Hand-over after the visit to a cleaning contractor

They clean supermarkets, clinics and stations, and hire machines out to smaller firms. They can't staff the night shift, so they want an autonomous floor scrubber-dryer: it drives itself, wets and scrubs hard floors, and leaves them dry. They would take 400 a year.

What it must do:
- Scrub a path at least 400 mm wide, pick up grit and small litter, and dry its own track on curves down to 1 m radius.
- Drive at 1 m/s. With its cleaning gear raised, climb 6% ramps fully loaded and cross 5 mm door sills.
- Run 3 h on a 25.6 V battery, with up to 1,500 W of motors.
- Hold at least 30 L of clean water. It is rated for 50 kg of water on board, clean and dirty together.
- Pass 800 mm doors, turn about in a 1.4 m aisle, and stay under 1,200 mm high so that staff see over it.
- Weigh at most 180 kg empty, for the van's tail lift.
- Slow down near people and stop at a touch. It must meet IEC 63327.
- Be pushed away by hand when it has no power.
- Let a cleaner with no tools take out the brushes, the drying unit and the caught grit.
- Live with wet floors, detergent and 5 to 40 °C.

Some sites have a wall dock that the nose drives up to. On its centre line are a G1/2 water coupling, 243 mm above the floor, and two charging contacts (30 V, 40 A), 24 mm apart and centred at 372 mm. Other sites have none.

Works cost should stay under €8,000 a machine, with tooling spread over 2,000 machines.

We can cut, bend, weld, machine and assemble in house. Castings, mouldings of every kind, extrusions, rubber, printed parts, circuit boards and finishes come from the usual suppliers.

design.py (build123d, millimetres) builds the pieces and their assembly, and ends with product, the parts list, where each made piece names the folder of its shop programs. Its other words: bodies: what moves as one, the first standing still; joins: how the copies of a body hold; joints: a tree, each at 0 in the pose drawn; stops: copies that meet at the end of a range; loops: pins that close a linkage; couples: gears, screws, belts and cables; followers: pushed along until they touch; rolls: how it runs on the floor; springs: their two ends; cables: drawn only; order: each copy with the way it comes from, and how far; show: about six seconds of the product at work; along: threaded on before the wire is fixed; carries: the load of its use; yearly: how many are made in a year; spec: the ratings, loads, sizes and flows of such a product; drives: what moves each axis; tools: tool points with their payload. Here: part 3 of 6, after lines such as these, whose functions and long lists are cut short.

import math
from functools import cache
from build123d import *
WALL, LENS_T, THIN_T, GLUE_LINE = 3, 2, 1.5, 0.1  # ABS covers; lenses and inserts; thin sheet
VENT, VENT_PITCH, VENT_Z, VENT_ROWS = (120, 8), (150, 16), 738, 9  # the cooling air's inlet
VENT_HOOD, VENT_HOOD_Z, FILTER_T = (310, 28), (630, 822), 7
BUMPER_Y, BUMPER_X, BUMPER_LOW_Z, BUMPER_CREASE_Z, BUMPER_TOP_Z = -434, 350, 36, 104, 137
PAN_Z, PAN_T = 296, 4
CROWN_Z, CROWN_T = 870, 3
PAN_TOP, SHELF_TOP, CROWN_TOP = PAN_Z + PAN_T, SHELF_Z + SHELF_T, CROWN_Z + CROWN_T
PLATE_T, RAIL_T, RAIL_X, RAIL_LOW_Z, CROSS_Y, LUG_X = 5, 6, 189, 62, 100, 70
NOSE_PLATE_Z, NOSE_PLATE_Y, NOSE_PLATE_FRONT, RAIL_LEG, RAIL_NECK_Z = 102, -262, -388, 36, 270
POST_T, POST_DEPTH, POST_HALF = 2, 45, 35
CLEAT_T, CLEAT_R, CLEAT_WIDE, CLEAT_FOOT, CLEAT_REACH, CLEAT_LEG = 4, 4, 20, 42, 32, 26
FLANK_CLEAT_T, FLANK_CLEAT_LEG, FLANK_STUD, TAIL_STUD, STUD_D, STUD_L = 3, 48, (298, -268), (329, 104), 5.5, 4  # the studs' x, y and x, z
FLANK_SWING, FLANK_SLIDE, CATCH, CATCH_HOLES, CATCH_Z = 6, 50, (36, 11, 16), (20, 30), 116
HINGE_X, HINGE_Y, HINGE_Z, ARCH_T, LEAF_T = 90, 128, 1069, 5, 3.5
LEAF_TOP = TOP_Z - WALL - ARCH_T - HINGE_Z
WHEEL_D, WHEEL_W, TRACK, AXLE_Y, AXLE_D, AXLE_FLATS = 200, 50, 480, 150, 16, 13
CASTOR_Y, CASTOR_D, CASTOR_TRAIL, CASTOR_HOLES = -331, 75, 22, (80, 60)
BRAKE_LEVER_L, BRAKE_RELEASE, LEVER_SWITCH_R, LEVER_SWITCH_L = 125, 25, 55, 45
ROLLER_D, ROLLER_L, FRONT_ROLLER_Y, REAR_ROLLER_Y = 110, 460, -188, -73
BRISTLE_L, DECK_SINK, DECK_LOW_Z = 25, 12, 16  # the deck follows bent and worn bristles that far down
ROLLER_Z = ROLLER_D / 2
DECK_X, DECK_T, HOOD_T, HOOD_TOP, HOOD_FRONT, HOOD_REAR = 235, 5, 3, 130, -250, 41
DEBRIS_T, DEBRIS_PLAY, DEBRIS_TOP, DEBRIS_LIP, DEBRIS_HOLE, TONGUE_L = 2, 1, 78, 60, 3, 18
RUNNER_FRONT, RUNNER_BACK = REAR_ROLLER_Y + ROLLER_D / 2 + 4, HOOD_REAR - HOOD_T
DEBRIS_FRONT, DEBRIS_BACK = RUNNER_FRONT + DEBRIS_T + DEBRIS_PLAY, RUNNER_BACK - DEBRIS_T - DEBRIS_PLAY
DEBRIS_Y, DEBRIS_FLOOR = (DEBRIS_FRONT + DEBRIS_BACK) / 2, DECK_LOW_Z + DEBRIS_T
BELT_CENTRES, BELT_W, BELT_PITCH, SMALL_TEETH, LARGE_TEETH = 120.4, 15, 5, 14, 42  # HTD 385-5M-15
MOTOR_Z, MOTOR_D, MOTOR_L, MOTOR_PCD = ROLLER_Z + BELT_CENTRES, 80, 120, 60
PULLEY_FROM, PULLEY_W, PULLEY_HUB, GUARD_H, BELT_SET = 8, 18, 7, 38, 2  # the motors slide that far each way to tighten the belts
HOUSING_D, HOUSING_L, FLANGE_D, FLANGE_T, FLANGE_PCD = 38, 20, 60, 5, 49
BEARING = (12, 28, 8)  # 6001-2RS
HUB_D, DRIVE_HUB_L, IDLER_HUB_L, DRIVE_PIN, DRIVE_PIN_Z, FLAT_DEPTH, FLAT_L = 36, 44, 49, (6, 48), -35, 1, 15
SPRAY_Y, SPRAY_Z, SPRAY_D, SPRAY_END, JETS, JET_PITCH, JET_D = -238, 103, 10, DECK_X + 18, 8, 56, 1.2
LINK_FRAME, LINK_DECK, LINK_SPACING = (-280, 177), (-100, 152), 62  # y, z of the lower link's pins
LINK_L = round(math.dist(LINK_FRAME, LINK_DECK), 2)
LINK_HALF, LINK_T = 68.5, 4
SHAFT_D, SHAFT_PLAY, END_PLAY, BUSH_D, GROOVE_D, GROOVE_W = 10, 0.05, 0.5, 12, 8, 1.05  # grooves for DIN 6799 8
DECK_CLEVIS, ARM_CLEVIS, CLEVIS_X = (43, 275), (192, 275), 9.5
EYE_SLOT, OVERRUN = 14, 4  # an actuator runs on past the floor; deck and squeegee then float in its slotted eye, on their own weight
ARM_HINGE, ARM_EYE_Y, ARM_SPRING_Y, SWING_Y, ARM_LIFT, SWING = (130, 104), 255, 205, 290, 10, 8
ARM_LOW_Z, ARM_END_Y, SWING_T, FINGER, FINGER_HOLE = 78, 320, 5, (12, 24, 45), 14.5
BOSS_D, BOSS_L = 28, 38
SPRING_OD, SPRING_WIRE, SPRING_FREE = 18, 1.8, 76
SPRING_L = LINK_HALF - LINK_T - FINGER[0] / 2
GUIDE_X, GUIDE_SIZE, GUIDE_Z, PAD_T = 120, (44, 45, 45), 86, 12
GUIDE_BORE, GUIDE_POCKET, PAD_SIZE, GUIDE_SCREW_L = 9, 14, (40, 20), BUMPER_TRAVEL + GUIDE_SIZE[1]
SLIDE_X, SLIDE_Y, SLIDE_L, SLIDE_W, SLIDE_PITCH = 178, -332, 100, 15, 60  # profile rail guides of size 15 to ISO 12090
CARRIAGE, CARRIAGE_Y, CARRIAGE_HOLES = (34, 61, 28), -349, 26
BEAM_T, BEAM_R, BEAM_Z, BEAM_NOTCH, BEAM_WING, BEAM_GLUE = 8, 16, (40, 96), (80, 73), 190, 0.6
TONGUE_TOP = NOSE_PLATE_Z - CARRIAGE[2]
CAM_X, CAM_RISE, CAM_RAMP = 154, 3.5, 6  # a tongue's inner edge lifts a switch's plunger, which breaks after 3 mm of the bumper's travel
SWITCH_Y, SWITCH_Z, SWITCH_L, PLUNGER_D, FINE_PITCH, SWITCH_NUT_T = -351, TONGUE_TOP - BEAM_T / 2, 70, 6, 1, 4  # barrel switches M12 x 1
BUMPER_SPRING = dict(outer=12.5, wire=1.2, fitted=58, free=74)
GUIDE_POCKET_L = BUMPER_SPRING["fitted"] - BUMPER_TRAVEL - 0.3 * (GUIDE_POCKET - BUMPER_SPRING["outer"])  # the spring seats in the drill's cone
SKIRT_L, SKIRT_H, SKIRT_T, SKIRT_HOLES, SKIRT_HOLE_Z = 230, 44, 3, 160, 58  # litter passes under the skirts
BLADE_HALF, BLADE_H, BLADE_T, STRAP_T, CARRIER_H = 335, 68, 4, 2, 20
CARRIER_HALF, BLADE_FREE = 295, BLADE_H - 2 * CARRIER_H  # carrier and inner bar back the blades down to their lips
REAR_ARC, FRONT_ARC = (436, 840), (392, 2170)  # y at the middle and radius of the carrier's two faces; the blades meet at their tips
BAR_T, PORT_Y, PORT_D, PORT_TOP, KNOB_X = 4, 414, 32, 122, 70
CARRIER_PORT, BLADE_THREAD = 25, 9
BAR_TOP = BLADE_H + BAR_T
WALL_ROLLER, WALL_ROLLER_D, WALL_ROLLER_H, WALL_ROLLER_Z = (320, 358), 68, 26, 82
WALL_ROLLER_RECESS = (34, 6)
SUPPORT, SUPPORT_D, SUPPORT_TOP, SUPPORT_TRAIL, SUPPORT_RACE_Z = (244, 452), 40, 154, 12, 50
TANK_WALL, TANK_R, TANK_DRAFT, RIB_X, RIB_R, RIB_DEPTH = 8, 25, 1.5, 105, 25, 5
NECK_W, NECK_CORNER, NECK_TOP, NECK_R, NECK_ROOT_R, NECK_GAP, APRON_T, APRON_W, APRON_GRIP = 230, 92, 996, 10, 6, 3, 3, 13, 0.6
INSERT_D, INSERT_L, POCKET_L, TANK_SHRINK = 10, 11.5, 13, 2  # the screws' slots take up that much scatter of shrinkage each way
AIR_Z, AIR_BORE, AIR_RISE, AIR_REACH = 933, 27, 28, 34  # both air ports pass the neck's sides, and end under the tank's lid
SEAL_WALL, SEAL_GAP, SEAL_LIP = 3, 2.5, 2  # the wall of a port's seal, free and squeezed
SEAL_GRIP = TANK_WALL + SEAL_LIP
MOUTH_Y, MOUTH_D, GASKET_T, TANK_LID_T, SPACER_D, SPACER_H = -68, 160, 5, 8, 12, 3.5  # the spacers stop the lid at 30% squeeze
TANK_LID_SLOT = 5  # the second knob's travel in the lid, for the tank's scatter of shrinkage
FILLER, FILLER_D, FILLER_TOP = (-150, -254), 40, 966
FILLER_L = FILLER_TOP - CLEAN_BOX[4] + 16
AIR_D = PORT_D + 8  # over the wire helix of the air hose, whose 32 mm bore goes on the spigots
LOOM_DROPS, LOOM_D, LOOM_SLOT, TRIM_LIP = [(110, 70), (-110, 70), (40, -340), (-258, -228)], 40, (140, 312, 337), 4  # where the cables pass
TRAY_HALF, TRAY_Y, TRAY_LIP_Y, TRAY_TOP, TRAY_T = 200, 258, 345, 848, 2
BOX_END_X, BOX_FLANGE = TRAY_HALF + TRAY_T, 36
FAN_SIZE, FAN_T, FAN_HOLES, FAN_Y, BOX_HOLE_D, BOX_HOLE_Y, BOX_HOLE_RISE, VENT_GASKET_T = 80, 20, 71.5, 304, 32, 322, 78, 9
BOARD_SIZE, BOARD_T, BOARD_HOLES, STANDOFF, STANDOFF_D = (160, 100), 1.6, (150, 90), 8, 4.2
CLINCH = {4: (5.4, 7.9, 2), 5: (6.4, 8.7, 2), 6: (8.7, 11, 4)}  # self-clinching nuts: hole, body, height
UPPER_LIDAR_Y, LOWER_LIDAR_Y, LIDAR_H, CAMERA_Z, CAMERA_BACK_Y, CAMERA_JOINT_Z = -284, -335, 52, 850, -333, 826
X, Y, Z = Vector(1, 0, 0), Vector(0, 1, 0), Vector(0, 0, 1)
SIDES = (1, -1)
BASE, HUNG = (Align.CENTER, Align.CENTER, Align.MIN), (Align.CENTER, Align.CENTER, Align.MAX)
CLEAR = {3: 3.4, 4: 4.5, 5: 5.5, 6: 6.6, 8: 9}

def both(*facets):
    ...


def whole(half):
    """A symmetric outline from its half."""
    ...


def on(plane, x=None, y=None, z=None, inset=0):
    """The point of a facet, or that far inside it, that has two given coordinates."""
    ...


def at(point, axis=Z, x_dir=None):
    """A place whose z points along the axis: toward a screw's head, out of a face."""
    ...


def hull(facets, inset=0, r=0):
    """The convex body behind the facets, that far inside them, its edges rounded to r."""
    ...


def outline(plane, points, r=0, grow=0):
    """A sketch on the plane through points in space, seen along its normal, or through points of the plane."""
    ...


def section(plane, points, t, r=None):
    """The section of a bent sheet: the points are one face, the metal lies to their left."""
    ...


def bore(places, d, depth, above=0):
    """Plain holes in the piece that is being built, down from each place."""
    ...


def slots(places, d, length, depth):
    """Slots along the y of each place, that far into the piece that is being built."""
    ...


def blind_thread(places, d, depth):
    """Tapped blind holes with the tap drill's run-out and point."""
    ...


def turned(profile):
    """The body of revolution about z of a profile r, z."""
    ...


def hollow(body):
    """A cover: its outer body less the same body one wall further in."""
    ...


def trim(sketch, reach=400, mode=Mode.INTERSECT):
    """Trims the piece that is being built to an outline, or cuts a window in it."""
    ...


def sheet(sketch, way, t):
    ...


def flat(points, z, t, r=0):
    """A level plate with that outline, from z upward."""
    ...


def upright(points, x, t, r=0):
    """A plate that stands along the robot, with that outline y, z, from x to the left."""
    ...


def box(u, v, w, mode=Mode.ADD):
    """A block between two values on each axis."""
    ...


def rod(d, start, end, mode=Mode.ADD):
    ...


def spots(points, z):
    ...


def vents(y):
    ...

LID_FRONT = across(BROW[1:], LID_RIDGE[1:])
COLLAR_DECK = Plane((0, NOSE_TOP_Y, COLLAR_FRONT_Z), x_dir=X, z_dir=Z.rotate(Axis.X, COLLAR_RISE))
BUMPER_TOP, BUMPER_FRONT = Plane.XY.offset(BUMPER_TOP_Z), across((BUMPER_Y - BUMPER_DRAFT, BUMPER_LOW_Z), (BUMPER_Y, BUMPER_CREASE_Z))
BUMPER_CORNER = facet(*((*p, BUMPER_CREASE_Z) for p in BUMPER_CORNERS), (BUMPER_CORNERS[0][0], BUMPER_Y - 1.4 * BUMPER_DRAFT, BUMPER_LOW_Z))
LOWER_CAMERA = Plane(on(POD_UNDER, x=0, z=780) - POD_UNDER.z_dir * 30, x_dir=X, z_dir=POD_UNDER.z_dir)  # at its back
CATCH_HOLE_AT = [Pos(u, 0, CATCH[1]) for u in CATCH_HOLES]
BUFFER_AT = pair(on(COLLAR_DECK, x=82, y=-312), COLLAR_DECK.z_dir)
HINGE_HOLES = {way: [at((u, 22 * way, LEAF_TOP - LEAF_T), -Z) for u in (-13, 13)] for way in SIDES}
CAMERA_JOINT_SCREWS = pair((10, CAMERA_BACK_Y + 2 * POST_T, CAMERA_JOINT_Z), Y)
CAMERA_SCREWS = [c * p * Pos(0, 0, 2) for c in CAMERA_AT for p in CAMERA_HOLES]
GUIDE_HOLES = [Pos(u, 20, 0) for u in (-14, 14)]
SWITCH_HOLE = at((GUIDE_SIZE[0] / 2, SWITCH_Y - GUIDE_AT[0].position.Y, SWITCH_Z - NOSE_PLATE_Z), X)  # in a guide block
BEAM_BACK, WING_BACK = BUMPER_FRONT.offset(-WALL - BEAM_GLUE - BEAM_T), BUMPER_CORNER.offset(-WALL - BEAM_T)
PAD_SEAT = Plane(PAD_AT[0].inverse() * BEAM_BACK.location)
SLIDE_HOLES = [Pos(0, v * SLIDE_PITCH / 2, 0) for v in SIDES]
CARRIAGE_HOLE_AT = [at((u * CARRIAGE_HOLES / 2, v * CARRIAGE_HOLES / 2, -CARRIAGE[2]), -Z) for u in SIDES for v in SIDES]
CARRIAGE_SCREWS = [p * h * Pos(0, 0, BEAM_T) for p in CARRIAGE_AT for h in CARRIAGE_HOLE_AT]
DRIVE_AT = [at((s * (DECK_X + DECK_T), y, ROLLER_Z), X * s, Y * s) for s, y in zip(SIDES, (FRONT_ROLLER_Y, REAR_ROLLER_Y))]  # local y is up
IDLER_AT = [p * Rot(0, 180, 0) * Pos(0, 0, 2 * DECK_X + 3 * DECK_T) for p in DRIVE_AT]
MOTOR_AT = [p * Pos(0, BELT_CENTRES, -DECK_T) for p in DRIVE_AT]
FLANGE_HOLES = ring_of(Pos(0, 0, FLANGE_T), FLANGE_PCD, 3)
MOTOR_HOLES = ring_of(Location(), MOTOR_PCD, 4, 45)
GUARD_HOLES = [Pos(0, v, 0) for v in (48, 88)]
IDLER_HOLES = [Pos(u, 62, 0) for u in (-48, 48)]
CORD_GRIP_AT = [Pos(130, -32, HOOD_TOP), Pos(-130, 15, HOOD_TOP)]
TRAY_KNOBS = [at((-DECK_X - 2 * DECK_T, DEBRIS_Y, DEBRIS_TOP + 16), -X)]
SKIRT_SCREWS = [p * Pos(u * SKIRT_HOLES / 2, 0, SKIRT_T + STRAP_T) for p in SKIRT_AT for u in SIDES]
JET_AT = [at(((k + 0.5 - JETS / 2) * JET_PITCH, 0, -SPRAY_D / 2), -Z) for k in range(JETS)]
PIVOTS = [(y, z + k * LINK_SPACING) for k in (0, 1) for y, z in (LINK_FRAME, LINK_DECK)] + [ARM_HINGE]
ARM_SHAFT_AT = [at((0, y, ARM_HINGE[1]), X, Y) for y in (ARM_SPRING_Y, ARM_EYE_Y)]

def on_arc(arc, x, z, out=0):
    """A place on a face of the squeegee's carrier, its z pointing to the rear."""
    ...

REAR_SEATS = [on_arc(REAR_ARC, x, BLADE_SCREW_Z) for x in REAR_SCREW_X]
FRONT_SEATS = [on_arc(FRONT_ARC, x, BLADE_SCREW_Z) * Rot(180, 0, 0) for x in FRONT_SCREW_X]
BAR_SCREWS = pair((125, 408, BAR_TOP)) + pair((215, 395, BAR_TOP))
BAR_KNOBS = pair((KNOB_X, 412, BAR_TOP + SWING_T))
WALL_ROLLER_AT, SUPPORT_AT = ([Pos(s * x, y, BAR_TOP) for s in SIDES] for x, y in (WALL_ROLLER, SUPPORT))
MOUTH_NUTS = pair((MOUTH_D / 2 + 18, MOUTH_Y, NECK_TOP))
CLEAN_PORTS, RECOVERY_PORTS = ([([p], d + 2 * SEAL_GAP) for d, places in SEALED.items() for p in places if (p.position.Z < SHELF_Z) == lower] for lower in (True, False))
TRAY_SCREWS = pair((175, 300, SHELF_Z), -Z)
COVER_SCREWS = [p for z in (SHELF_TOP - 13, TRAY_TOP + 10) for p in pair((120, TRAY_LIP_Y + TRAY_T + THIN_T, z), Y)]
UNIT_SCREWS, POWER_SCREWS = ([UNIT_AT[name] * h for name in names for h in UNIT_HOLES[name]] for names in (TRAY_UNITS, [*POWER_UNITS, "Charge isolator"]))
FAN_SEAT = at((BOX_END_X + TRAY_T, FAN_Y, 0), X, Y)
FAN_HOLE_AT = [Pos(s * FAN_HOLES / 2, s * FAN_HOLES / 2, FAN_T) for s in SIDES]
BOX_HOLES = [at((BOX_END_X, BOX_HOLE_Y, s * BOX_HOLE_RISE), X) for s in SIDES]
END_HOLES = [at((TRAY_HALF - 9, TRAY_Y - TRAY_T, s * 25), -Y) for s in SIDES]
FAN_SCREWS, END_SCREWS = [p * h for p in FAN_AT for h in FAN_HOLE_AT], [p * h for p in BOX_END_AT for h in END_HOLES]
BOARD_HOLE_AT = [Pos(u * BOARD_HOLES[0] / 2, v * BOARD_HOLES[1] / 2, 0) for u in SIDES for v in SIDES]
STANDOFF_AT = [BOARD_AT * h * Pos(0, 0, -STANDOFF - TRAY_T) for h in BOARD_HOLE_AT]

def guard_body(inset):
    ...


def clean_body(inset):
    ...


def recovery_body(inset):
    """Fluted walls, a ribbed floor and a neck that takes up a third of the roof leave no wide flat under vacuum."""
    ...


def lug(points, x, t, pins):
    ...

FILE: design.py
def make_lower_camera_bracket():
    back = CAMERA_BACK_Y + 2 * POST_T
    seat = LOWER_CAMERA
    corners = [tuple(on(seat, x=0, y=-370))[1:], tuple(on(seat, x=0, y=back))[1:], (back, CAMERA_JOINT_Z + 8)]
    with BuildPart() as bracket:
        extrude(section(Plane.YZ, corners, POST_T), amount=30, both=True)
        bore(CAMERA_JOINT_SCREWS, CLEAR[4], 3, 1)
        bore(CAMERA_SCREWS[2:], CLEAR[3], 3, 1)
    return bracket.part


# ---------------------------------------------------------------- bumper guides


def make_bumper_beam():
    """Lines the bumper's front and corners, and brings a knock there to the pads."""
    facets, (low, high), (x, z) = [BUMPER_FRONT.offset(-BEAM_GLUE), *both(BUMPER_CORNER)], BEAM_Z, BEAM_NOTCH
    end = Plane(BUMPER_CORNER.origin + BUMPER_CORNER.x_dir * BEAM_WING, z_dir=BUMPER_CORNER.x_dir)
    with BuildPart() as beam:
        add(hull(facets, WALL, WALL + BEAM_T + BEAM_R))
        add(hull([Plane.XY.offset(high), Plane((0, 0, low), z_dir=-Z), *both(end)]), mode=Mode.INTERSECT)
        add(hull(facets, WALL + BEAM_T, WALL + BEAM_T + BEAM_R), mode=Mode.SUBTRACT)
        trim(outline(BUMPER_FRONT, whole([(x + 30, BUMPER_Y, z + 30), (x, BUMPER_Y, z)])), 20, Mode.SUBTRACT)  # under the scoop
    return beam.part


def make_bumper_pad():
    with BuildPart() as pad:
        Box(*PAD_SIZE, PAD_T + 2, align=HUNG)
        split(bisect_by=PAD_SEAT, keep=Keep.BOTTOM)
        bore([Location()], 6, PAD_T + 2)
    return pad.part


def make_bumper_tongue():
    """Welded in a jig into a corner of the beam, and screwed under a carriage, which takes the bumper's weight and every moment on it."""
    lift, ramp, rear, outer = CAM_X - CAM_RISE, SWITCH_Y - 1, CARRIAGE_Y + 24, SLIDE_X + 24
    root = [tuple(on(back, x=x, z=TONGUE_TOP))[:2] for back, x in ((BEAM_BACK, lift), (BEAM_BACK, SLIDE_X - 13), (WING_BACK, SLIDE_X + 4), (WING_BACK, SLIDE_X + 44))]
    with BuildPart() as tongue:
        flat([*root, (outer, rear), (CAM_X, rear), (CAM_X, ramp), (lift, ramp - CAM_RAMP)], TONGUE_TOP - BEAM_T, BEAM_T, 2)
        bore(CARRIAGE_SCREWS[:4], CLEAR[4], BEAM_T)
    return tongue.part


def make_guide_block():
    """Seats a spring, stops the bumper both ways and holds a switch; the guide screw runs clear in its bore."""
    wide, long, high = GUIDE_SIZE
    pin, r, deep = at((0, 0, GUIDE_Z - NOSE_PLATE_Z), -Y), GUIDE_POCKET / 2, GUIDE_POCKET_L
    with BuildPart() as block:
        box((-wide / 2, wide / 2), (0, long), (-high, 0))
        add(pin * turned([(0, 0), (r, 0), (r, -deep), (0, -deep - 0.6 * r)]), mode=Mode.SUBTRACT)
        bore([pin], GUIDE_BORE, long)
        bore([SWITCH_HOLE], 12, wide)
        blind_thread(GUIDE_HOLES, 5, 14)
    return block.part


def coil(outer, wire, length):
    """A tube, or the room that a coil spring fills"""
    return turned([(outer / 2 - wire, 0), (outer / 2, 0), (outer / 2, length), (outer / 2 - wire, length)])


def make_bumper_spring():
    return coil(BUMPER_SPRING["outer"], BUMPER_SPRING["wire"], BUMPER_SPRING["fitted"])


# ---------------------------------------------------------------- brush deck


def make_hood():
    with BuildPart() as hood:
        corners = [(HOOD_REAR, 60), (HOOD_REAR, HOOD_TOP), (HOOD_FRONT, HOOD_TOP), (HOOD_FRONT, SKIRT_HOLE_Z - 10)]
        extrude(section(Plane.YZ, corners, HOOD_T), amount=DECK_X, both=True)
        bore(SKIRT_SCREWS + CORD_GRIP_AT, 3, 9)
    return hood.part


def end_plate(k):
    """The end of the deck at which roller k is driven and the other roller comes out."""
    drive, idler, side = DRIVE_AT[k], IDLER_AT[1 - k], SIDES[k]
    face = Plane.YZ.offset(side * DECK_X)
    with BuildPart() as plate:
        with BuildSketch(face):
            with Locations((HOOD_FRONT - 2, DECK_LOW_Z)):
                Rectangle(HOOD_REAR - HOOD_FRONT + 4, HOOD_TOP + 4 - DECK_LOW_Z, align=Align.MIN)
            with Locations((drive.position.Y, MOTOR_Z - 20)):
                SlotCenterToCenter(40, MOTOR_D + 8, rotation=90)
        extrude(amount=side * DECK_T)
        bore([idler], ROLLER_D + 4, 3 * DECK_T)
        bore([drive], HOUSING_D + 0.3, DECK_T)
        slots([MOTOR_AT[k]], 30.5, 2 * BELT_SET, DECK_T + 1)
        bore([drive * h for h in FLANGE_HOLES + GUARD_HOLES], 4, 10)
        slots([MOTOR_AT[k] * Pos(h.position) for h in MOTOR_HOLES], CLEAR[5], 2 * BELT_SET, DECK_T + 1)
        bore([idler * h for h in IDLER_HOLES], 5, 3 * DECK_T)
        if side > 0:
            bore([at((DECK_X + DECK_T, SPRAY_Y, SPRAY_Z), X)], SPRAY_D + 0.3, DECK_T)
            box((0, 300), (DEBRIS_FRONT, DEBRIS_BACK), (0, DEBRIS_FLOOR + 8), Mode.SUBTRACT)  # clears the debris tray's tongue
        else:
            box((-300, 0), (DEBRIS_FRONT - DEBRIS_PLAY, 60), (0, DEBRIS_TOP + 3), Mode.SUBTRACT)  # the debris tray's way out
            bore(TRAY_KNOBS, 5, 3 * DECK_T)
    return plate.part


def make_left_end_plate():
    return end_plate(0)


def make_right_end_plate():
    return end_plate(1)


def make_deck_lug():
    y, top = LINK_DECK[0], LINK_DECK[1] + LINK_SPACING + 13
    return lug([(y - 38, HOOD_TOP), (y + 38, HOOD_TOP), (y + 13, top), (y - 13, top)], LUG_X, PLATE_T, PIVOTS[1:4:2])


def make_spray_tube():
    with BuildPart() as tube:
        rod(SPRAY_D, (-DECK_X, 0, 0), (SPRAY_END, 0, 0))
        rod(SPRAY_D - 2, (-DECK_X, 0, 0), (SPRAY_END, 0, 0), Mode.SUBTRACT)
        bore(JET_AT, JET_D, 2, 1)
    return tube.part


def make_idler_plate():
    with BuildPart() as plate:
        flat(whole([(ROLLER_D / 2 + 8, DECK_LOW_Z - ROLLER_Z), (ROLLER_D / 2 + 8, 73)]), -DECK_T, DECK_T, 8)
        bore([Location()], HOUSING_D + 0.3, DECK_T)
        bore(FLANGE_HOLES, 4, 10)
        bore(IDLER_HOLES, CLEAR[5], DECK_T)
    return plate.part


def housing_profile():
    """The outer rings stand still, and slide in H7 seats; the web between them is 0.1 shorter than the inner rings' spacer."""
    seat, web, wide = BEARING[1] / 2 + 0.005, 12.5, BEARING[2] + 0.05
    outside = [(HOUSING_D / 2 - 0.5, -HOUSING_L), (HOUSING_D / 2, 0.5 - HOUSING_L), (HOUSING_D / 2, 0), (FLANGE_D / 2, 0), (FLANGE_D / 2, FLANGE_T - 0.5), (FLANGE_D / 2 - 0.5, FLANGE_T)]
    inside = [(seat + 0.5, FLANGE_T), (seat, FLANGE_T - 0.5), (seat, FLANGE_T - wide), (web, FLANGE_T - wide), (web, wide - HOUSING_L), (seat, wide - HOUSING_L), (seat, 0.5 - HOUSING_L), (seat + 0.5, -HOUSING_L)]
    return outside, inside


def make_bearing_housing():
    with BuildPart() as housing:
        add(turned(sum(housing_profile(), [])))
        bore(FLANGE_HOLES, CLEAR[4], FLANGE_T)
    return housing.part


def spindle_profile(hub, end):
    r, shaft, neck = (HUB_D - 0.2) / 2, BEARING[0] / 2 + 0.003, -HOUSING_L - 1  # the inner rings' seat is k5
    slip = shaft - 0.015
    groove = [(shaft, FLANGE_T + 0.1), (4.5, FLANGE_T + 0.1), (4.5, FLANGE_T + 1.25), (slip, FLANGE_T + 1.25)]  # for DIN 6799 9
    return [(0, -hub), (r - 1, -hub), (r, 1 - hub), (r, neck), (8.2, neck), (8.2, -HOUSING_L), (shaft, -HOUSING_L), *groove, (slip, end - 0.5), (slip - 0.5, end), (0, end)]


DRIVE_SPINDLE, IDLER_SPINDLE = spindle_profile(DRIVE_HUB_L, PULLEY_FROM + PULLEY_W), spindle_profile(IDLER_HUB_L, FLANGE_T + 4)


def make_drive_spindle():
    with BuildPart() as spindle:
        add(turned(DRIVE_SPINDLE))
        box((BEARING[0] / 2 - FLAT_DEPTH, 10), (-10, 10), (PULLEY_FROM + PULLEY_W - FLAT_L, 40), Mode.SUBTRACT)  # the set screw's flat
        rod(DRIVE_PIN[0], (-HUB_D, 0, DRIVE_PIN_Z), (HUB_D, 0, DRIVE_PIN_Z), Mode.SUBTRACT)
    return spindle.part


def make_idler_spindle():
    return turned(IDLER_SPINDLE)


def make_belt_guard():
    with BuildPart() as guard:
        add(hollow(guard_body))
        split(bisect_by=Plane.XY.offset(0.5), keep=Keep.TOP)
        bore([h * Pos(0, 0, GUARD_H) for h in GUARD_HOLES], CLEAR[4], WALL)
    return guard.part


def make_tray_runner():
    """A channel that carries and guides the debris tray over its whole way; its floor is open under the tray's holes."""
    corners = [(RUNNER_FRONT, DECK_LOW_Z + 18), (RUNNER_FRONT, DECK_LOW_Z), (RUNNER_BACK, DECK_LOW_Z), (RUNNER_BACK, DEBRIS_TOP - 6)]
    with BuildPart() as runner:
        extrude(section(Plane.YZ, corners, DEBRIS_T), amount=DECK_X, both=True)
        with BuildSketch(Plane((0, DEBRIS_Y, DECK_LOW_Z))):
            with GridLocations(110, 1, 4, 1):
                SlotOverall(98, 20)
        extrude(amount=DEBRIS_T, mode=Mode.SUBTRACT)
    return runner.part


def make_debris_tray():
    """A drawer of 0.8 L with a pierced floor: it comes out to the right, and its tapered tongue leads it back into the runner."""
    near, far = -DECK_X - DECK_T, DECK_X - 1
    tongue = [(far + u, DEBRIS_Y + v) for v, u in whole([(19, 0), (12, TONGUE_L)])]
    with BuildPart() as tray:
        corners = [(DEBRIS_FRONT, DEBRIS_LIP), (DEBRIS_FRONT, DEBRIS_FLOOR), (DEBRIS_BACK, DEBRIS_FLOOR), (DEBRIS_BACK, DEBRIS_TOP)]
        extrude(section(Plane.YZ.offset(near), corners, DEBRIS_T), amount=far - near)
        flat(tongue, DEBRIS_FLOOR, DEBRIS_T)
        with BuildSketch(Plane((0, DEBRIS_Y, DEBRIS_FLOOR))):
            with GridLocations(22, 12, 20, 2):
                Circle(DEBRIS_HOLE / 2)
        extrude(amount=DEBRIS_T, mode=Mode.SUBTRACT)
    return tray.part


def make_tray_front():
    with BuildPart() as front:
        upright([(DEBRIS_FRONT - 2, DEBRIS_FLOOR), (HOOD_REAR, DEBRIS_FLOOR), (HOOD_REAR, DEBRIS_TOP + 30), (DEBRIS_FRONT - 2, DEBRIS_TOP + 30)], -DECK_X - 2 * DECK_T, DECK_T, 3)
        bore(TRAY_KNOBS, CLEAR[5], DECK_T)
    return front.part


def make_tray_end():
    floor, half = DEBRIS_FLOOR + DEBRIS_T, DEBRIS_BACK - DEBRIS_T - DEBRIS_Y
    with BuildPart() as end:
        upright([(DEBRIS_Y + v, z) for v, z in whole([(half - 3, floor), (half, floor + 3), (half, DEBRIS_TOP)])], DECK_X - 5, DEBRIS_T)
    return end.part


def skirt_strip(low, t):
    with BuildPart() as strip:
        flat(whole([(SKIRT_L / 2, low), (SKIRT_L / 2, 10)]), 0, t, 2)
        bore(spots([(u * SKIRT_HOLES / 2, 0) for u in SIDES], t), CLEAR[3], t)
    return strip.part


def make_skirt():
    return skirt_strip(10 - SKIRT_H, SKIRT_T)


def make_skirt_strip():
    return skirt_strip(-10, STRAP_T)


def make_link():
    with BuildPart() as link:
        channel = section(Plane.XZ.offset(13), [(LINK_HALF, -13), (LINK_HALF, 26), (-LINK_HALF, 26), (-LINK_HALF, -13)], LINK_T)
        extrude(channel, amount=-LINK_L - 26)
        trim(outline(Plane.XY, whole([(22, LINK_L - 15), (22, LINK_L + 30)]), 6), mode=Mode.SUBTRACT)  # the actuator's way
        trim(outline(Plane.XY, whole([(38, 25), (38, LINK_L - 40)]), 15), mode=Mode.SUBTRACT)
        trim(outline(Plane.YZ, [(13, -20), (24, 2), (LINK_L - 50, 2), (LINK_L - 13, -20)], 4), mode=Mode.SUBTRACT)  # clears the raised hood
        bore([at((LINK_HALF, y, 0), X) for y in (0, LINK_L)], BUSH_D, 2 * LINK_HALF)
    return link.part


def shaft_profile(grip):
    """A pivot shaft for lugs whose outer faces lie that far from its middle."""
    r, a = (SHAFT_D - SHAFT_PLAY) / 2, grip + END_PLAY
    end = [(r, a), (GROOVE_D / 2, a), (GROOVE_D / 2, a + GROOVE_W), (r, a + GROOVE_W), (r, a + 3.3), (r - 0.5, a + 3.8), (0, a + 3.8)]
    return [*((u, -v) for u, v in reversed(end)), *end]


PIVOT_GRIP, ARM_GRIP, CLEVIS_GRIP = LUG_X + PLATE_T, LINK_HALF, CLEVIS_X + PAN_T


def make_pivot_shaft():
    return turned(shaft_profile(PIVOT_GRIP))


def make_arm_shaft():
    return turned(shaft_profile(ARM_GRIP))


def make_clevis_pin():
    return turned(shaft_profile(CLEVIS_GRIP))

# ---------------------------------------------------------------- squeegee


def make_squeegee_arm():
    top, (y, z) = ARM_HINGE[1] + 13, ARM_HINGE
    with BuildPart() as arm:
        channel = section(Plane.XZ.offset(13 - y), [(-LINK_HALF, top), (-LINK_HALF, ARM_LOW_Z), (LINK_HALF, ARM_LOW_Z), (LINK_HALF, top)], LINK_T)
        extrude(channel, amount=y - 13 - ARM_END_Y)
        reach, turn = SWING_Y - ARM_SPRING_Y + FINGER[1] / 2, math.radians(SWING)
        stop = reach * math.sin(turn) + FINGER[0] / 2 * math.cos(turn)
        trim(outline(Plane.XY, whole([(stop, ARM_SPRING_Y - 17), (stop, ARM_SPRING_Y + 19)]), 2), mode=Mode.SUBTRACT)
        bore([Pos(0, SWING_Y, ARM_LOW_Z + LINK_T)], BOSS_D + 0.3, LINK_T)
        bore([at((LINK_HALF, y, z), X)], BUSH_D, 2 * LINK_HALF)
        bore([p * Pos(0, 0, LINK_HALF) for p in ARM_SHAFT_AT], SHAFT_D, 2 * LINK_HALF)
    return arm.part


BOSS_PROFILE = ([(BOSS_D / 2, 0), (BOSS_D / 2, BOSS_L)], [(9.5, BOSS_L), (9, BOSS_L - 0.5), (9, 0.5), (9.5, 0)])
POST_TOP = SWING_T + BOSS_L + 2.1
POST_PROFILE = [(0, -2), (12, -2), (12, 0), (7.97, 0), (7.97, POST_TOP), (6, POST_TOP), (6, POST_TOP + 1.35), (7.97, POST_TOP + 1.35), (7.97, POST_TOP + 4), (7.47, POST_TOP + 4.5), (0, POST_TOP + 4.5)]
STUB_TOP = WALL_ROLLER_Z - BAR_TOP + WALL_ROLLER_H - WALL_ROLLER_RECESS[1] + 0.3
STUB_PROFILE = [(0, -BAR_T), (5.9, -BAR_T), (5.9, 0), (9, 0), (9, WALL_ROLLER_Z - BAR_TOP), ((SHAFT_D - SHAFT_PLAY) / 2, WALL_ROLLER_Z - BAR_TOP), *((r, z + STUB_TOP - END_PLAY) for r, z in shaft_profile(0)[7:])]
WALL_ROLLER_PROFILE = ([(WALL_ROLLER_D / 2 - 3, 0), (WALL_ROLLER_D / 2, 3), (WALL_ROLLER_D / 2, WALL_ROLLER_H - 3), (WALL_ROLLER_D / 2 - 3, WALL_ROLLER_H)],
                       [(SHAFT_D / 2, WALL_ROLLER_H), (SHAFT_D / 2, 0)])


def make_swing_boss():
    return turned(sum(BOSS_PROFILE, []))


def make_swing_post():
    return turned(POST_PROFILE)


def make_swing_plate():
    y, slot = BAR_KNOBS[0].position.Y, CLEAR[8] / 2
    fork = [(KNOB_X + u, y + v) for u, v in ((22, -22), (22, 16), (slot, 16), (slot, -slot), (-slot, -slot), (-slot, 16))]
    with BuildPart() as plate:
        flat(whole([(12, ARM_SPRING_Y - 17), (34, SWING_Y - 20), *fork, (26, y + 16), (26, PORT_Y - 26)]), BAR_TOP, SWING_T, 4)
        bore([Pos(0, SWING_Y, BAR_TOP + SWING_T)], 16.2, SWING_T)
    return plate.part


def make_swing_finger():
    t, wide, high = FINGER
    with BuildPart() as finger:
        upright([(u * wide / 2, z) for u, z in ((1, 0), (1, high), (-1, high), (-1, 0))], -t / 2, t)
        rod(FINGER_HOLE, (-t, 0, ARM_HINGE[1] - BAR_TOP - SWING_T), (t, 0, ARM_HINGE[1] - BAR_TOP - SWING_T), Mode.SUBTRACT)
    return finger.part


def make_centring_spring():
    return coil(SPRING_OD, SPRING_WIRE, SPRING_L)


def crescent(z, grow=0, half=CARRIER_HALF):
    """The plan of the squeegee's carrier."""
    with BuildSketch(Plane.XY.offset(z)) as plan:
        Rectangle(2 * half, 1000)
        for (middle, r), way, mode in ((REAR_ARC, 1, Mode.INTERSECT), (FRONT_ARC, -1, Mode.SUBTRACT)):
            with Locations((0, middle - r)):
                Circle(r + way * grow, mode=mode)
    return plan.sketch


def make_carrier():
    with BuildPart() as carrier:
        extrude(crescent(BLADE_H), amount=-CARRIER_H)
        bore([Pos(0, PORT_Y, BLADE_H)], CARRIER_PORT, CARRIER_H)
        bore([Pos(0, 0, -BAR_T) * p for p in BAR_SCREWS], CLEAR[6], CARRIER_H)
        bore([Pos(0, 0, -BAR_T - SWING_T) * p for p in BAR_KNOBS], 8, CARRIER_H)
    return carrier.part


def make_inner_bar():
    """The roof of the suction channel; the straps clamp the blades to it."""
    top = BLADE_FREE + CARRIER_H
    with BuildPart() as bar:
        extrude(crescent(top), amount=-CARRIER_H)
        bore([Pos(0, PORT_Y, top)], CARRIER_PORT, CARRIER_H)
        bore([Pos(0, 0, top - BAR_TOP) * p for p in BAR_SCREWS], 6, CARRIER_H)
        blind_thread(REAR_SEATS + FRONT_SEATS, 5, BLADE_THREAD)
    return bar.part


def make_bar_plate():
    with BuildPart() as plate:
        with BuildSketch(Plane.XY.offset(BLADE_H)):
            add(crescent(0, BLADE_T + STRAP_T, BLADE_HALF))
            for side in SIDES:
                for (x, y), heel in ((WALL_ROLLER, 366), (SUPPORT, 390)):
                    with Locations((side * x, (y + heel) / 2)):
                        SlotCenterToCenter(abs(y - heel), 26, rotation=90)
        extrude(amount=BAR_T)
        for places, d in (([Pos(0, PORT_Y, BAR_TOP)], PORT_D - 3), (BAR_SCREWS, CLEAR[6]), (BAR_KNOBS, CLEAR[8]), (WALL_ROLLER_AT, 12), (SUPPORT_AT, 8)):
            bore(places, d, 12)
    return plate.part


def make_spigot():
    return coil(PORT_D, THIN_T, PORT_TOP - BAR_TOP)


def make_roller_stub():
    return turned(STUB_PROFILE)


def make_wall_roller():
    with BuildPart() as roller:
        add(turned(sum(WALL_ROLLER_PROFILE, [])))
        bore([Pos(0, 0, WALL_ROLLER_H)], *WALL_ROLLER_RECESS)
    return roller.part


def curved_strip(arc, out, t, low, seats, half=BLADE_HALF):
    """A strip that follows a face of the carrier, from `out` to `out + t` behind it."""
    middle, r = arc
    with BuildPart() as strip:
        profile = outline(Plane.YZ, [(middle + u, z) for u, z in ((out, low), (out + t, low), (out + t, BLADE_H), (out, BLADE_H))])
        spine, angle = Axis((0, middle - r, 0), Z), math.degrees(math.asin(half / r))
        revolve(profile.rotate(spine, -angle), spine, 2 * angle)
        bore(seats, CLEAR[5], 8, 8)
    return strip.part


def make_rear_blade():
    return curved_strip(REAR_ARC, 0, BLADE_T, 0, REAR_SEATS)


def make_front_blade():
    with BuildPart() as blade:
        add(curved_strip(FRONT_ARC, -BLADE_T, BLADE_T, 0, FRONT_SEATS))
        with Locations(*(on_arc(FRONT_ARC, x, 0) for x in range(-280, 281, 80))):
            Box(8, 16, 10, mode=Mode.SUBTRACT)  # notches let the water in
    return blade.part


def make_rear_strap():
    return curved_strip(REAR_ARC, BLADE_T, STRAP_T, BLADE_FREE, REAR_SEATS, CARRIER_HALF)


def make_front_strap():
    return curved_strip(FRONT_ARC, -BLADE_T - STRAP_T, STRAP_T, BLADE_FREE, FRONT_SEATS, CARRIER_HALF)


# ---------------------------------------------------------------- tanks and control box


def ported_tank(body, ports):
    with BuildPart() as piece:
        add(body(0))
        add(body(TANK_WALL), mode=Mode.SUBTRACT)
        for places, d in ports:
            bore(places, d, TANK_WALL + 1, 1)
    return piece.part


def make_clean_tank():
    return ported_tank(clean_body, CLEAN_PORTS)


def make_recovery_tank():
    return ported_tank(recovery_body, [*RECOVERY_PORTS, ([Pos(0, MOUTH_Y, NECK_TOP)], MOUTH_D)])


def make_filler_pipe():
    return coil(FILLER_D, WALL, FILLER_L)


def mouth_piece(t, opening=0):
    reach = MOUTH_NUTS[0].position.X
    with BuildPart() as piece:
        with BuildSketch():
            Circle(MOUTH_D / 2 + 14)
            SlotCenterToCenter(2 * reach, 26)
        extrude(amount=t)
        left, right = spots([(reach, 0), (-reach, 0)], t)
        if opening:
            bore([right, left], SPACER_D, t)
            bore([Pos(0, 0, t)], opening, t)
        else:
            bore([left], CLEAR[6], t)
            slots([right * Rot(0, 0, 90)], CLEAR[6], TANK_LID_SLOT, t)
    return piece.part


def make_tank_gasket():
    """Closed-cell EPDM, drawn at its free thickness."""
    return mouth_piece(GASKET_T, MOUTH_D)


def make_tank_lid():
    """One knob locates it in a round hole; the other passes a slot."""
    return mouth_piece(TANK_LID_T)


def loom_slot(z, grow=0):
    return outline(Plane.XY.offset(z), whole([LOOM_SLOT[:2], LOOM_SLOT[::2]]), 8 + grow, grow)


def make_control_tray():
    lip = TRAY_LIP_Y + TRAY_T
    corners = [(lip, CROWN_Z - CLEAT_T - 1), (lip, TRAY_TOP), (TRAY_Y + TRAY_T, TRAY_TOP), (TRAY_Y + TRAY_T, SHELF_TOP + TRAY_T), (lip, SHELF_TOP + TRAY_T), (lip, SHELF_TOP - 22)]
    with BuildPart() as tray:
        extrude(section(Plane.YZ, corners[::-1], TRAY_T), amount=TRAY_HALF, both=True)
        bore(UNIT_SCREWS + COVER_SCREWS + END_SCREWS, CLINCH[4][0], 6)
        bore(TRAY_SCREWS, CLINCH[5][0], 6)
        bore(STANDOFF_AT, STANDOFF_D, 1, 3)
        trim(loom_slot(TRAY_TOP), mode=Mode.SUBTRACT)
    return tray.part


def make_control_cover():
    with BuildPart() as cover:
        sheet(outline(Plane.XZ.offset(-TRAY_LIP_Y - TRAY_T), whole([(TRAY_HALF, SHELF_TOP - 22), (TRAY_HALF, CROWN_Z - CLEAT_T - 1)]), 4), Y, THIN_T)
        bore(COVER_SCREWS, CLEAR[4], 3)
        trim(vents(TRAY_LIP_Y), 10, Mode.SUBTRACT)
    return cover.part


def vent_window(grow=0):
    with BuildSketch() as window:
        RectangleRounded(VENT_PITCH[0] + VENT[0] + 10 + 2 * grow, VENT_ROWS * VENT_PITCH[1] + 4 + 2 * grow, 6 + grow)
    return window.sketch


def make_vent_gasket():
    """Foam, drawn at its free thickness: it leads the air from the door's slots to the cover's."""
    with BuildPart() as gasket:
        extrude(vent_window(12), amount=VENT_GASKET_T)
        trim(vent_window(), mode=Mode.SUBTRACT)
    return gasket.part


def make_vent_filter():
    """Washable open-cell foam, 30 pores an inch, drawn at its free thickness: it lies in the gasket, and keeps back mist and dust."""
    with BuildPart() as mat:
        extrude(vent_window(0.3), amount=FILTER_T)
    return mat.part


def make_box_end():
    """Shuts an end of the control box, and carries a fan."""
    corners = [(TRAY_HALF - 18, TRAY_Y - TRAY_T), (BOX_END_X + TRAY_T, TRAY_Y - TRAY_T), (BOX_END_X + TRAY_T, TRAY_LIP_Y + TRAY_T)]
    with BuildPart() as end:
        extrude(section(Plane.XY, corners, TRAY_T), amount=TRAY_TOP + TRAY_T - VENT_Z, both=True)
        for side in SIDES:
            box((0, 2 * TRAY_HALF), (0, TRAY_Y + TRAY_T), sorted((side * BOX_FLANGE, side * 200)), Mode.SUBTRACT)
        bore([FAN_SEAT], FAN_SIZE - 4, TRAY_T)
        bore([FAN_SEAT * h for h in FAN_HOLE_AT], CLINCH[4][0], FAN_T + TRAY_T)
        bore(BOX_HOLES, BOX_HOLE_D, 1, TRAY_T)
        bore(END_HOLES, CLEAR[4], TRAY_T)
    return end.part


def make_controller_board():
    with BuildPart() as board:
        Box(*BOARD_SIZE, BOARD_T, align=BASE)
        bore(BOARD_HOLE_AT, 3.2, 1, 3)
    return board.part


# ---------------------------------------------------------------- bought: standard parts


@cache
def button_screw(d, length):  # ISO 7380
    r, h = {3: (2.85, 1.65), 4: (3.8, 2.2), 5: (4.75, 2.75), 6: (5.25, 3.3), 8: (7, 4.4)}[d]
    with BuildPart() as screw:
        add(turned([(0, -length), (0.4 * d, -length), (d / 2, 0.1 * d - length), (d / 2, 0), (r, 0), (r, 0.15 * h), (0.8 * r, 0.62 * h), (0.45 * r, h), (0, h)]))
        with BuildSketch(Plane.XY.offset(h)):
            RegularPolygon(0.31 * d, 6, major_radius=False)
        extrude(amount=-0.6 * h, mode=Mode.SUBTRACT)
    return screw.part


def sunk_screw(length):  # ISO 10642 M4
    return turned([(0, -length), (2, -length), (2, -2.48), (4.48, 0), (0, 0)])


def plain_pin(d, length):
    return turned([(0, -length), (0.4 * d, -length), (d / 2, 0.1 * d - length), (d / 2, 0), (0, 0)])


def dowel(d, length):
    return coil(d, d / 2, length)


def shoulder_screw():  # ISO 7379 8 x 70
    return turned([(0, -11), (3, -11), (3, 0), (3.99, 0), (3.99, GUIDE_SCREW_L), (6.5, GUIDE_SCREW_L), (6.5, GUIDE_SCREW_L + 5.5), (0, GUIDE_SCREW_L + 5.5)])


def stud():  # DIN 923 M4 x 4
    return turned([(0, -5), (2, -5), (2, 0), (STUD_D / 2, 0), (STUD_D / 2, STUD_L), (4.25, STUD_L), (4.25, STUD_L + 2.4), (0, STUD_L + 2.4)])


def nut(d, across_flats, height):
    """Without chamfers or a nylon ring"""
    with BuildPart() as piece:
        with BuildSketch():
            RegularPolygon(across_flats / 2, 6, major_radius=False)
            Circle(d / 2, mode=Mode.SUBTRACT)
        extrude(amount=height)
    return piece.part


@cache
def e_clip(groove, outside, t):  # DIN 6799
    with BuildPart() as clip:
        add(coil(outside, (outside - groove) / 2, t))
        box((0, outside), (-0.42 * groove, 0.42 * groove), (0, t), Mode.SUBTRACT)
    return clip.part


def flanged_bush(d, length):
    """The flange's seat is at z = 0."""
    return turned([(d / 2, 1), (d / 2 + 4, 1), (d / 2 + 4, 0), (d / 2 + 1, 0), (d / 2 + 1, 1 - length), (d / 2, 1 - length)])


def outer_ring():
    r, wide = BEARING[1] / 2, BEARING[2]
    return turned([(8.85, 0.2), (12, 0.2), (12, 0), (r, 0), (r, wide), (12, wide), (12, wide - 0.2), (8.85, wide - 0.2)])


def star_knob(d, length, across, height):
    """A negative length is a tapped hole."""
    with BuildPart() as knob:
        with BuildSketch(Plane.XY.offset(height / 2)):
            Circle(across / 2)
            with PolarLocations(0.6 * across, 6):
                Circle(0.17 * across, mode=Mode.SUBTRACT)
        extrude(amount=height / 2)
        Cylinder(d, height / 2, align=BASE)
        rod(d, (0, 0, 0), (0, 0, -length), Mode.ADD if length > 0 else Mode.SUBTRACT)
    return knob.part


def tank_insert():
    """It is pressed hot into a blind pocket. Without its barbs, which stand 0.4 over the pocket's diameter"""
    return turned([(3, -INSERT_L), (INSERT_D / 2, -INSERT_L), (INSERT_D / 2, 0), (3, 0)])


def grommet(d, t=PAN_T):
    r = d / 2
    return turned([(r - 3, -2), (r + 2.5, -2), (r + 2.5, 0), (r, 0), (r, t), (r + 1.5, t), (r, t + 2), (r - 3, t + 2)])


def edge_trim():
    with BuildPart() as piece:
        for z, t, grow in ((-1, 1, TRIM_LIP), (0, TRAY_T, 0), (TRAY_T, 1, TRIM_LIP)):
            sheet(loom_slot(z, grow), Z, t)
        trim(loom_slot(0, -1), mode=Mode.SUBTRACT)
    return piece.part


def clinch_nut(d):
    hole, body, height = CLINCH[d]
    return turned([(d / 2, -0.9), (hole / 2, -0.9), (hole / 2, 0), (body / 2, 0), (body / 2, height), (d / 2, height)])


def guard_post():
    with BuildPart() as post:
        add(nut(4, 7, GUARD_H - WALL))
        rod(4, (0, 0, -DECK_T), (0, 0, GUARD_H - WALL - 10))
    return post.part


# ---------------------------------------------------------------- bought: running gear


def hub_stator():
    with BuildPart() as stator:
        add(turned([(0, -28), (8, -28), (8, 0), (15, 0), (15, 18), (10, 18), (10, 31), (68, 31), (68, 57), (10, 57), (10, 65), (0, 65)]))
        for side in SIDES:
            box(sorted((side * AXLE_FLATS / 2, side * 10)), (-10, 10), (-28, 0), Mode.SUBTRACT)
    return stator.part


def brake_lever():
    """Pressed down, it holds the hub's spring brake off, and the robot can be pushed without power."""
    with BuildPart() as lever:
        flat([(0, -8), (BRAKE_LEVER_L, -6), (BRAKE_LEVER_L, 6), (0, 8)], 6, 4, 3)
        rod(42, (0, 0, 6), (0, 0, 10))
        rod(30, (0, 0, 6), (0, 0, 10), Mode.SUBTRACT)
        rod(10, (BRAKE_LEVER_L - 7, 0, 10), (BRAKE_LEVER_L - 7, 0, 40))
    return lever.part


def hub_wheel():
    a, r = TRACK / 2 - RAIL_X - RAIL_T - WHEEL_W / 2, WHEEL_D / 2
    b = a + WHEEL_W
    tyre = [(80, a + 3), (82, a), (r - 4, a), (r, a + 6), (r, b - 6), (r - 4, b), (82, b), (80, b - 3)]
    return turned([(10.05, a), (30, a), (34, a + 3), *tyre, (34, b - 3), (30, b), (0, b), (0, 65.1), (10.05, 65.1), (10.05, 57.1), (68.5, 57.1), (68.5, 30.9), (10.05, 30.9)])


def castor_plate():
    with BuildPart() as plate:
        Box(CASTOR_HOLES[0] + 20, CASTOR_HOLES[1] + 20, 3, align=HUNG)
        add(turned([(0, -3), (35, -3), (35, -11), (6, -11), (6, -18), (11, -18), (11, -21), (0, -21)]))
        bore([Pos(u * CASTOR_HOLES[0] / 2, v * CASTOR_HOLES[1] / 2, 0) for u in SIDES for v in SIDES], CLEAR[8], 3)
    return plate.part


def castor_fork():
    axle = CASTOR_D / 2 - NOSE_PLATE_Z
    with BuildPart() as fork:
        add(turned([(0, -24), (35, -24), (35, -11), (6.05, -11), (6.05, -17.95), (11.1, -17.95), (11.1, -21.1), (0, -21.1)]))
        upright([(-24, -23), (30, -23), (CASTOR_TRAIL + 13, axle - 12), (CASTOR_TRAIL - 13, axle - 12)], -5, 10)
        rod(10.1, (-6, CASTOR_TRAIL, axle), (6, CASTOR_TRAIL, axle), Mode.SUBTRACT)
    return fork.part


def twin_wheel(d, gap, wide, axle):
    r, end = d / 2, gap + wide
    half = [(axle / 2, gap), (r - 2, gap), (r, gap + 2), (r, end - 2), (r - 2, end), (0, end)]
    return turned([*((u, -v) for u, v in reversed(half)), *half])


def support_stem():
    """The height screw, with the castor's swivel head and kingpin at its foot."""
    top = SUPPORT_TOP - 8 - SUPPORT_RACE_Z
    return turned([(0, -6), (5, -6), (5, -4), (3, -4), (3, 0), (13, 0), (13, 5), (4, 5), (4, top), (0, top)])


def support_fork():
    axle = SUPPORT_D / 2 - SUPPORT_RACE_Z
    with BuildPart() as fork:
        add(turned([(0, -8), (13, -8), (13, 0), (3.05, 0), (3.05, -3.95), (5.1, -3.95), (5.1, -6.1), (0, -6.1)]))
        upright([(-9, -7), (11, -7), (SUPPORT_TRAIL + 7, axle - 7), (SUPPORT_TRAIL - 7, axle - 7)], -3, 6)
        rod(6.1, (-4, SUPPORT_TRAIL, axle), (4, SUPPORT_TRAIL, axle), Mode.SUBTRACT)
    return fork.part


def actuator_case():
    with BuildPart() as case:
        upright([(-9, -15), (9, -15), (9, 9), (-9, 9)], 0.3 - CLEVIS_X, 2 * CLEVIS_X - 0.6, 4)
        with BuildSketch(Plane.XY.offset(-14)):
            with Locations((-19, 0)):
                SlotCenterToCenter(38, 38)
        extrude(amount=-36)
        rod(30, (0, 0, -50), (0, 0, -135))
        rod(36, (-38, 0, -50), (-38, 0, -120))
        rod(20.1, (0, 0, -35), (0, 0, -135), Mode.SUBTRACT)
        rod(SHAFT_D, (-20, 0, 0), (20, 0, 0), Mode.SUBTRACT)
    return case.part


def actuator_rod():
    with BuildPart() as piece:
        rod(20, (0, 0, -10), (0, 0, 110))
        slots([at((0, 0, EYE_SLOT / 2), X, Y)], SHAFT_D, EYE_SLOT, 20)
    return piece.part


def motor_case():
    r = MOTOR_D / 2
    with BuildPart() as case:
        add(turned([(0, -MOTOR_L), (r - 3, -MOTOR_L), (r, 3 - MOTOR_L), (r, 0), (15, 0), (15, 2), (5.05, 2), (5.05, -19.9), (22.5, -19.9), (22.5, -100.1), (0, -100.1)]))
        bore(MOTOR_HOLES, 5, 10)
    return case.part


def motor_rotor():
    end = DECK_T + PULLEY_FROM + PULLEY_W + PULLEY_HUB
    with BuildPart() as rotor:
        add(turned([(0, -100), (22, -100), (22, -20), (5, -20), (5, end), (0, end)]))
        box((4.5, 6), (-6, 6), (DECK_T + PULLEY_FROM, 40), Mode.SUBTRACT)
    return rotor.part


def tip_radius(teeth):
    return teeth * BELT_PITCH / math.tau - 0.57  # HTD 5M


def pulley(teeth, d, screw, flange=0):
    """A flanged pulley has its set screw in a hub, clear of the belt."""
    r, screw_z = tip_radius(teeth), PULLEY_W + PULLEY_HUB / 2 if flange else PULLEY_W / 2
    with BuildPart() as wheel:
        with BuildSketch():
            Circle(r)
            Circle(d / 2, mode=Mode.SUBTRACT)
            with PolarLocations(r - 0.6, teeth):
                Circle(1.5, mode=Mode.SUBTRACT)
        extrude(amount=PULLEY_W)
        if flange:
            with Locations((0, 0, 0), (0, 0, PULLEY_W - 1)):
                add(coil(flange, (flange - d) / 2, 1))
            add(Pos(0, 0, PULLEY_W) * coil(2 * d, d / 2, PULLEY_HUB))
        rod(screw, (0, 0, screw_z), (r, 0, screw_z), Mode.SUBTRACT)
    return wheel.part


def timing_belt():
    """Its teeth are left out"""
    large, small = tip_radius(LARGE_TEETH), tip_radius(SMALL_TEETH)
    sine = (large - small) / BELT_CENTRES
    with BuildPart() as belt:
        with BuildSketch():
            for grow, mode in ((1.7, Mode.ADD), (0, Mode.SUBTRACT)):
                with BuildSketch(mode=mode):
                    discs = ((large + grow, 0), (small + grow, BELT_CENTRES))
                    for r, y in discs:
                        with Locations((0, y)):
                            Circle(r)
                    Polygon(*whole([(r * math.sqrt(1 - sine ** 2), y + r * sine) for r, y in discs]), align=None)
        extrude(amount=BELT_W)
    return belt.part


def roller_brush():
    """Sixteen rows of bristles on a core; in the frame of its drive spindle."""
    near = ROLLER_L / 2 - DECK_X - DECK_T
    far, seat = near - ROLLER_L, 2 * near - ROLLER_L + DRIVE_HUB_L
    with BuildPart() as brush:
        with BuildSketch(Plane.XY.offset(near)):
            Circle(ROLLER_D / 2)
            with PolarLocations(ROLLER_D / 2, 16, 11.25):
                Rectangle(2 * BRISTLE_L, 8, mode=Mode.SUBTRACT)
        extrude(amount=-ROLLER_L)
        for d, a, b in ((30, near, far), (HUB_D, near, -DRIVE_HUB_L - END_PLAY), (HUB_D, far, seat + END_PLAY), (42, near, near - 13), (42, far, far + 13)):
            rod(d, (0, 0, a), (0, 0, b), Mode.SUBTRACT)
        box((-25, 25), (-3.1, 3.1), (DRIVE_PIN_Z - 4, near), Mode.SUBTRACT)
    return brush.part


def hinge_leaf(way):
    """A leaf of a torque hinge: the fixed one (1) has the outer knuckles and the pin."""
    with BuildPart() as leaf:
        box((-20, 20), sorted((way * 5.2, way * 30)), (LEAF_TOP - LEAF_T, LEAF_TOP))
        for a, b in ((-20, -10), (10, 20)) if way > 0 else ((-9.9, 9.9),):
            rod(10, (a, 0, 0), (b, 0, 0))
            box((a, b), sorted((0, way * 6)), (LEAF_TOP - LEAF_T, LEAF_TOP))
        rod(5, (-20, 0, 0), (20, 0, 0), Mode.ADD if way > 0 else Mode.SUBTRACT)
        bore(HINGE_HOLES[way], CLEAR[4], LEAF_T)
    return leaf.part


def lid_buffer():
    """The shut lid rests on its round tip."""
    r, up = 10, LID_FRONT.z_dir
    high = (up.dot(LID_FRONT.origin - BUFFER_AT[0].position) - WALL - r) / up.dot(COLLAR_DECK.z_dir)
    with BuildPart() as buffer:
        with BuildSketch(Plane.XZ) as profile:
            Polygon((0, 0), (15, 0), (r, high - r), (r, high + r), (0, high + r), align=None)
            fillet(profile.vertices().sort_by_distance((r, high + r, 0))[0], r - 0.1)
        revolve(axis=Axis.Z)
    return buffer.part


def limit_switch():
    way = PLUNGER_D / 2 + 0.05
    return turned([(way, 8), (6, 8), (6, SWITCH_L - 8), (7, SWITCH_L - 8), (7, SWITCH_L), (0, SWITCH_L), (0, 32), (way, 32)])


def switch_plunger():
    with BuildPart() as plunger:
        Cylinder(PLUNGER_D / 2, 26, align=BASE)
        fillet(plunger.edges().sort_by(Axis.Z)[0], PLUNGER_D / 2 - 0.1)
    return plunger.part


def lever_switch():
    """Its face stands 1.5 mm from the armed brake lever."""
    face = SWITCH_NUT_T + 0.5
    return turned([(0, face), (6, face), (6, face - 35), (5, face - 35), (5, -LEVER_SWITCH_L), (0, -LEVER_SWITCH_L)])


def slide_section(grow=0):
    r = SLIDE_W / 2
    return outline(Plane.XZ, whole([(r, 0), (r, -5), (r - 2, -7), (r - 2, -9), (r, -11), (r, -SLIDE_W)]), grow=grow)


def slide_rail():
    with BuildPart() as rail:
        extrude(slide_section(), amount=SLIDE_L / 2, both=True)
        bore(SLIDE_HOLES, 5, 8)
    return rail.part


def slide_carriage():
    wide, long, high = CARRIAGE
    with BuildPart() as carriage:
        box((-wide / 2, wide / 2), (-long / 2, long / 2), (-high, -4.3))
        trim(slide_section(0.02), mode=Mode.SUBTRACT)
        bore(CARRIAGE_HOLE_AT, 4, 5)
    return carriage.part


def magnetic_catch():
    long, thick, wide = CATCH
    with BuildPart() as catch:
        box((0, long), (-wide / 2, wide / 2), (0, thick))
        bore(CATCH_HOLE_AT, CLEAR[4], thick)
    return catch.part


# ---------------------------------------------------------------- bought: water and air


def port_seal(d):
    """A top-hat grommet in a tank's wall, drawn with its free bore."""
    hole = d / 2 + SEAL_GAP
    free = hole - SEAL_WALL
    return turned([(free, SEAL_LIP), (hole + 3, SEAL_LIP), (hole + 3, 0), (hole, 0), (hole, -TANK_WALL), (hole + 1.5, -TANK_WALL), (hole, -SEAL_GRIP), (free, -SEAL_GRIP)])


def elbow(outer, inner, stub, rise, reach, collar=0, barbs=()):
    """A hose elbow: its stub points down, its outlet along x."""
    r = 0.6 * outer
    with BuildPart() as piece:
        with BuildLine(Plane.XZ) as way:
            FilletPolyline((0, -stub), (0, rise), (reach, rise), radius=r)
        with BuildSketch(Plane.XY.offset(-stub)):
            Circle(outer / 2)
            Circle(inner / 2, mode=Mode.SUBTRACT)
        sweep(path=way.line)
        if collar:
            add(Pos(0, 0, SEAL_LIP) * coil(collar, (collar - inner) / 2, 2))
        for depth in barbs:
            add(turned([(inner / 2, -depth), (outer / 2 + 0.4, -depth), (outer / 2 - 0.6, -depth - 3), (inner / 2, -depth - 3)]))
    return piece.part


def hose_cuff():
    """The rubber elbow that is moulded onto the suction hose, stretched over the squeegee's spigot."""
    with BuildPart() as cuff:
        add(elbow(AIR_D, PORT_D, 20, 28, 27, 46))
        add(turned([(PORT_D / 2, -4), (PORT_D / 2 - 1, -7), (PORT_D / 2 - 1, -15), (PORT_D / 2, -18)]))
    return cuff.part


def cord_grip():
    eye, way = Vector(0, 0, 31.9), Vector(0, 80, -25).normalized()
    with BuildPart() as grip:
        add(turned([(0, -HOOD_T), (1.5, -HOOD_T), (1.5, 0), (6, 0), (6, 2), (3.5, 4), (3.5, 27), (0, 27)]))
        rod(14, eye - way * 4.5, eye + way * 4.5)
        rod(7.2, eye - way * 6, eye + way * 6, Mode.SUBTRACT)
    return grip.part

def stub_socket(port, depth):
    """The socket by which the piece that is being built snaps over the barb of an air elbow's stub."""
    r, way, mouth = PORT_D / 2, AIR_BORE / 2, port * Pos(0, 0, -SEAL_GRIP - 3)
    add(mouth * turned([(0, 0), (r + 4, 0), (r + 4, -depth), (0, -depth)]))
    add(mouth * turned([(0, 0), (r + 0.6, 0), (r, -2), (r, -9), (r + 0.6, -9), (r + 0.6, -12), (way, -12), (way, -depth - 4), (0, -depth - 4)]), mode=Mode.SUBTRACT)
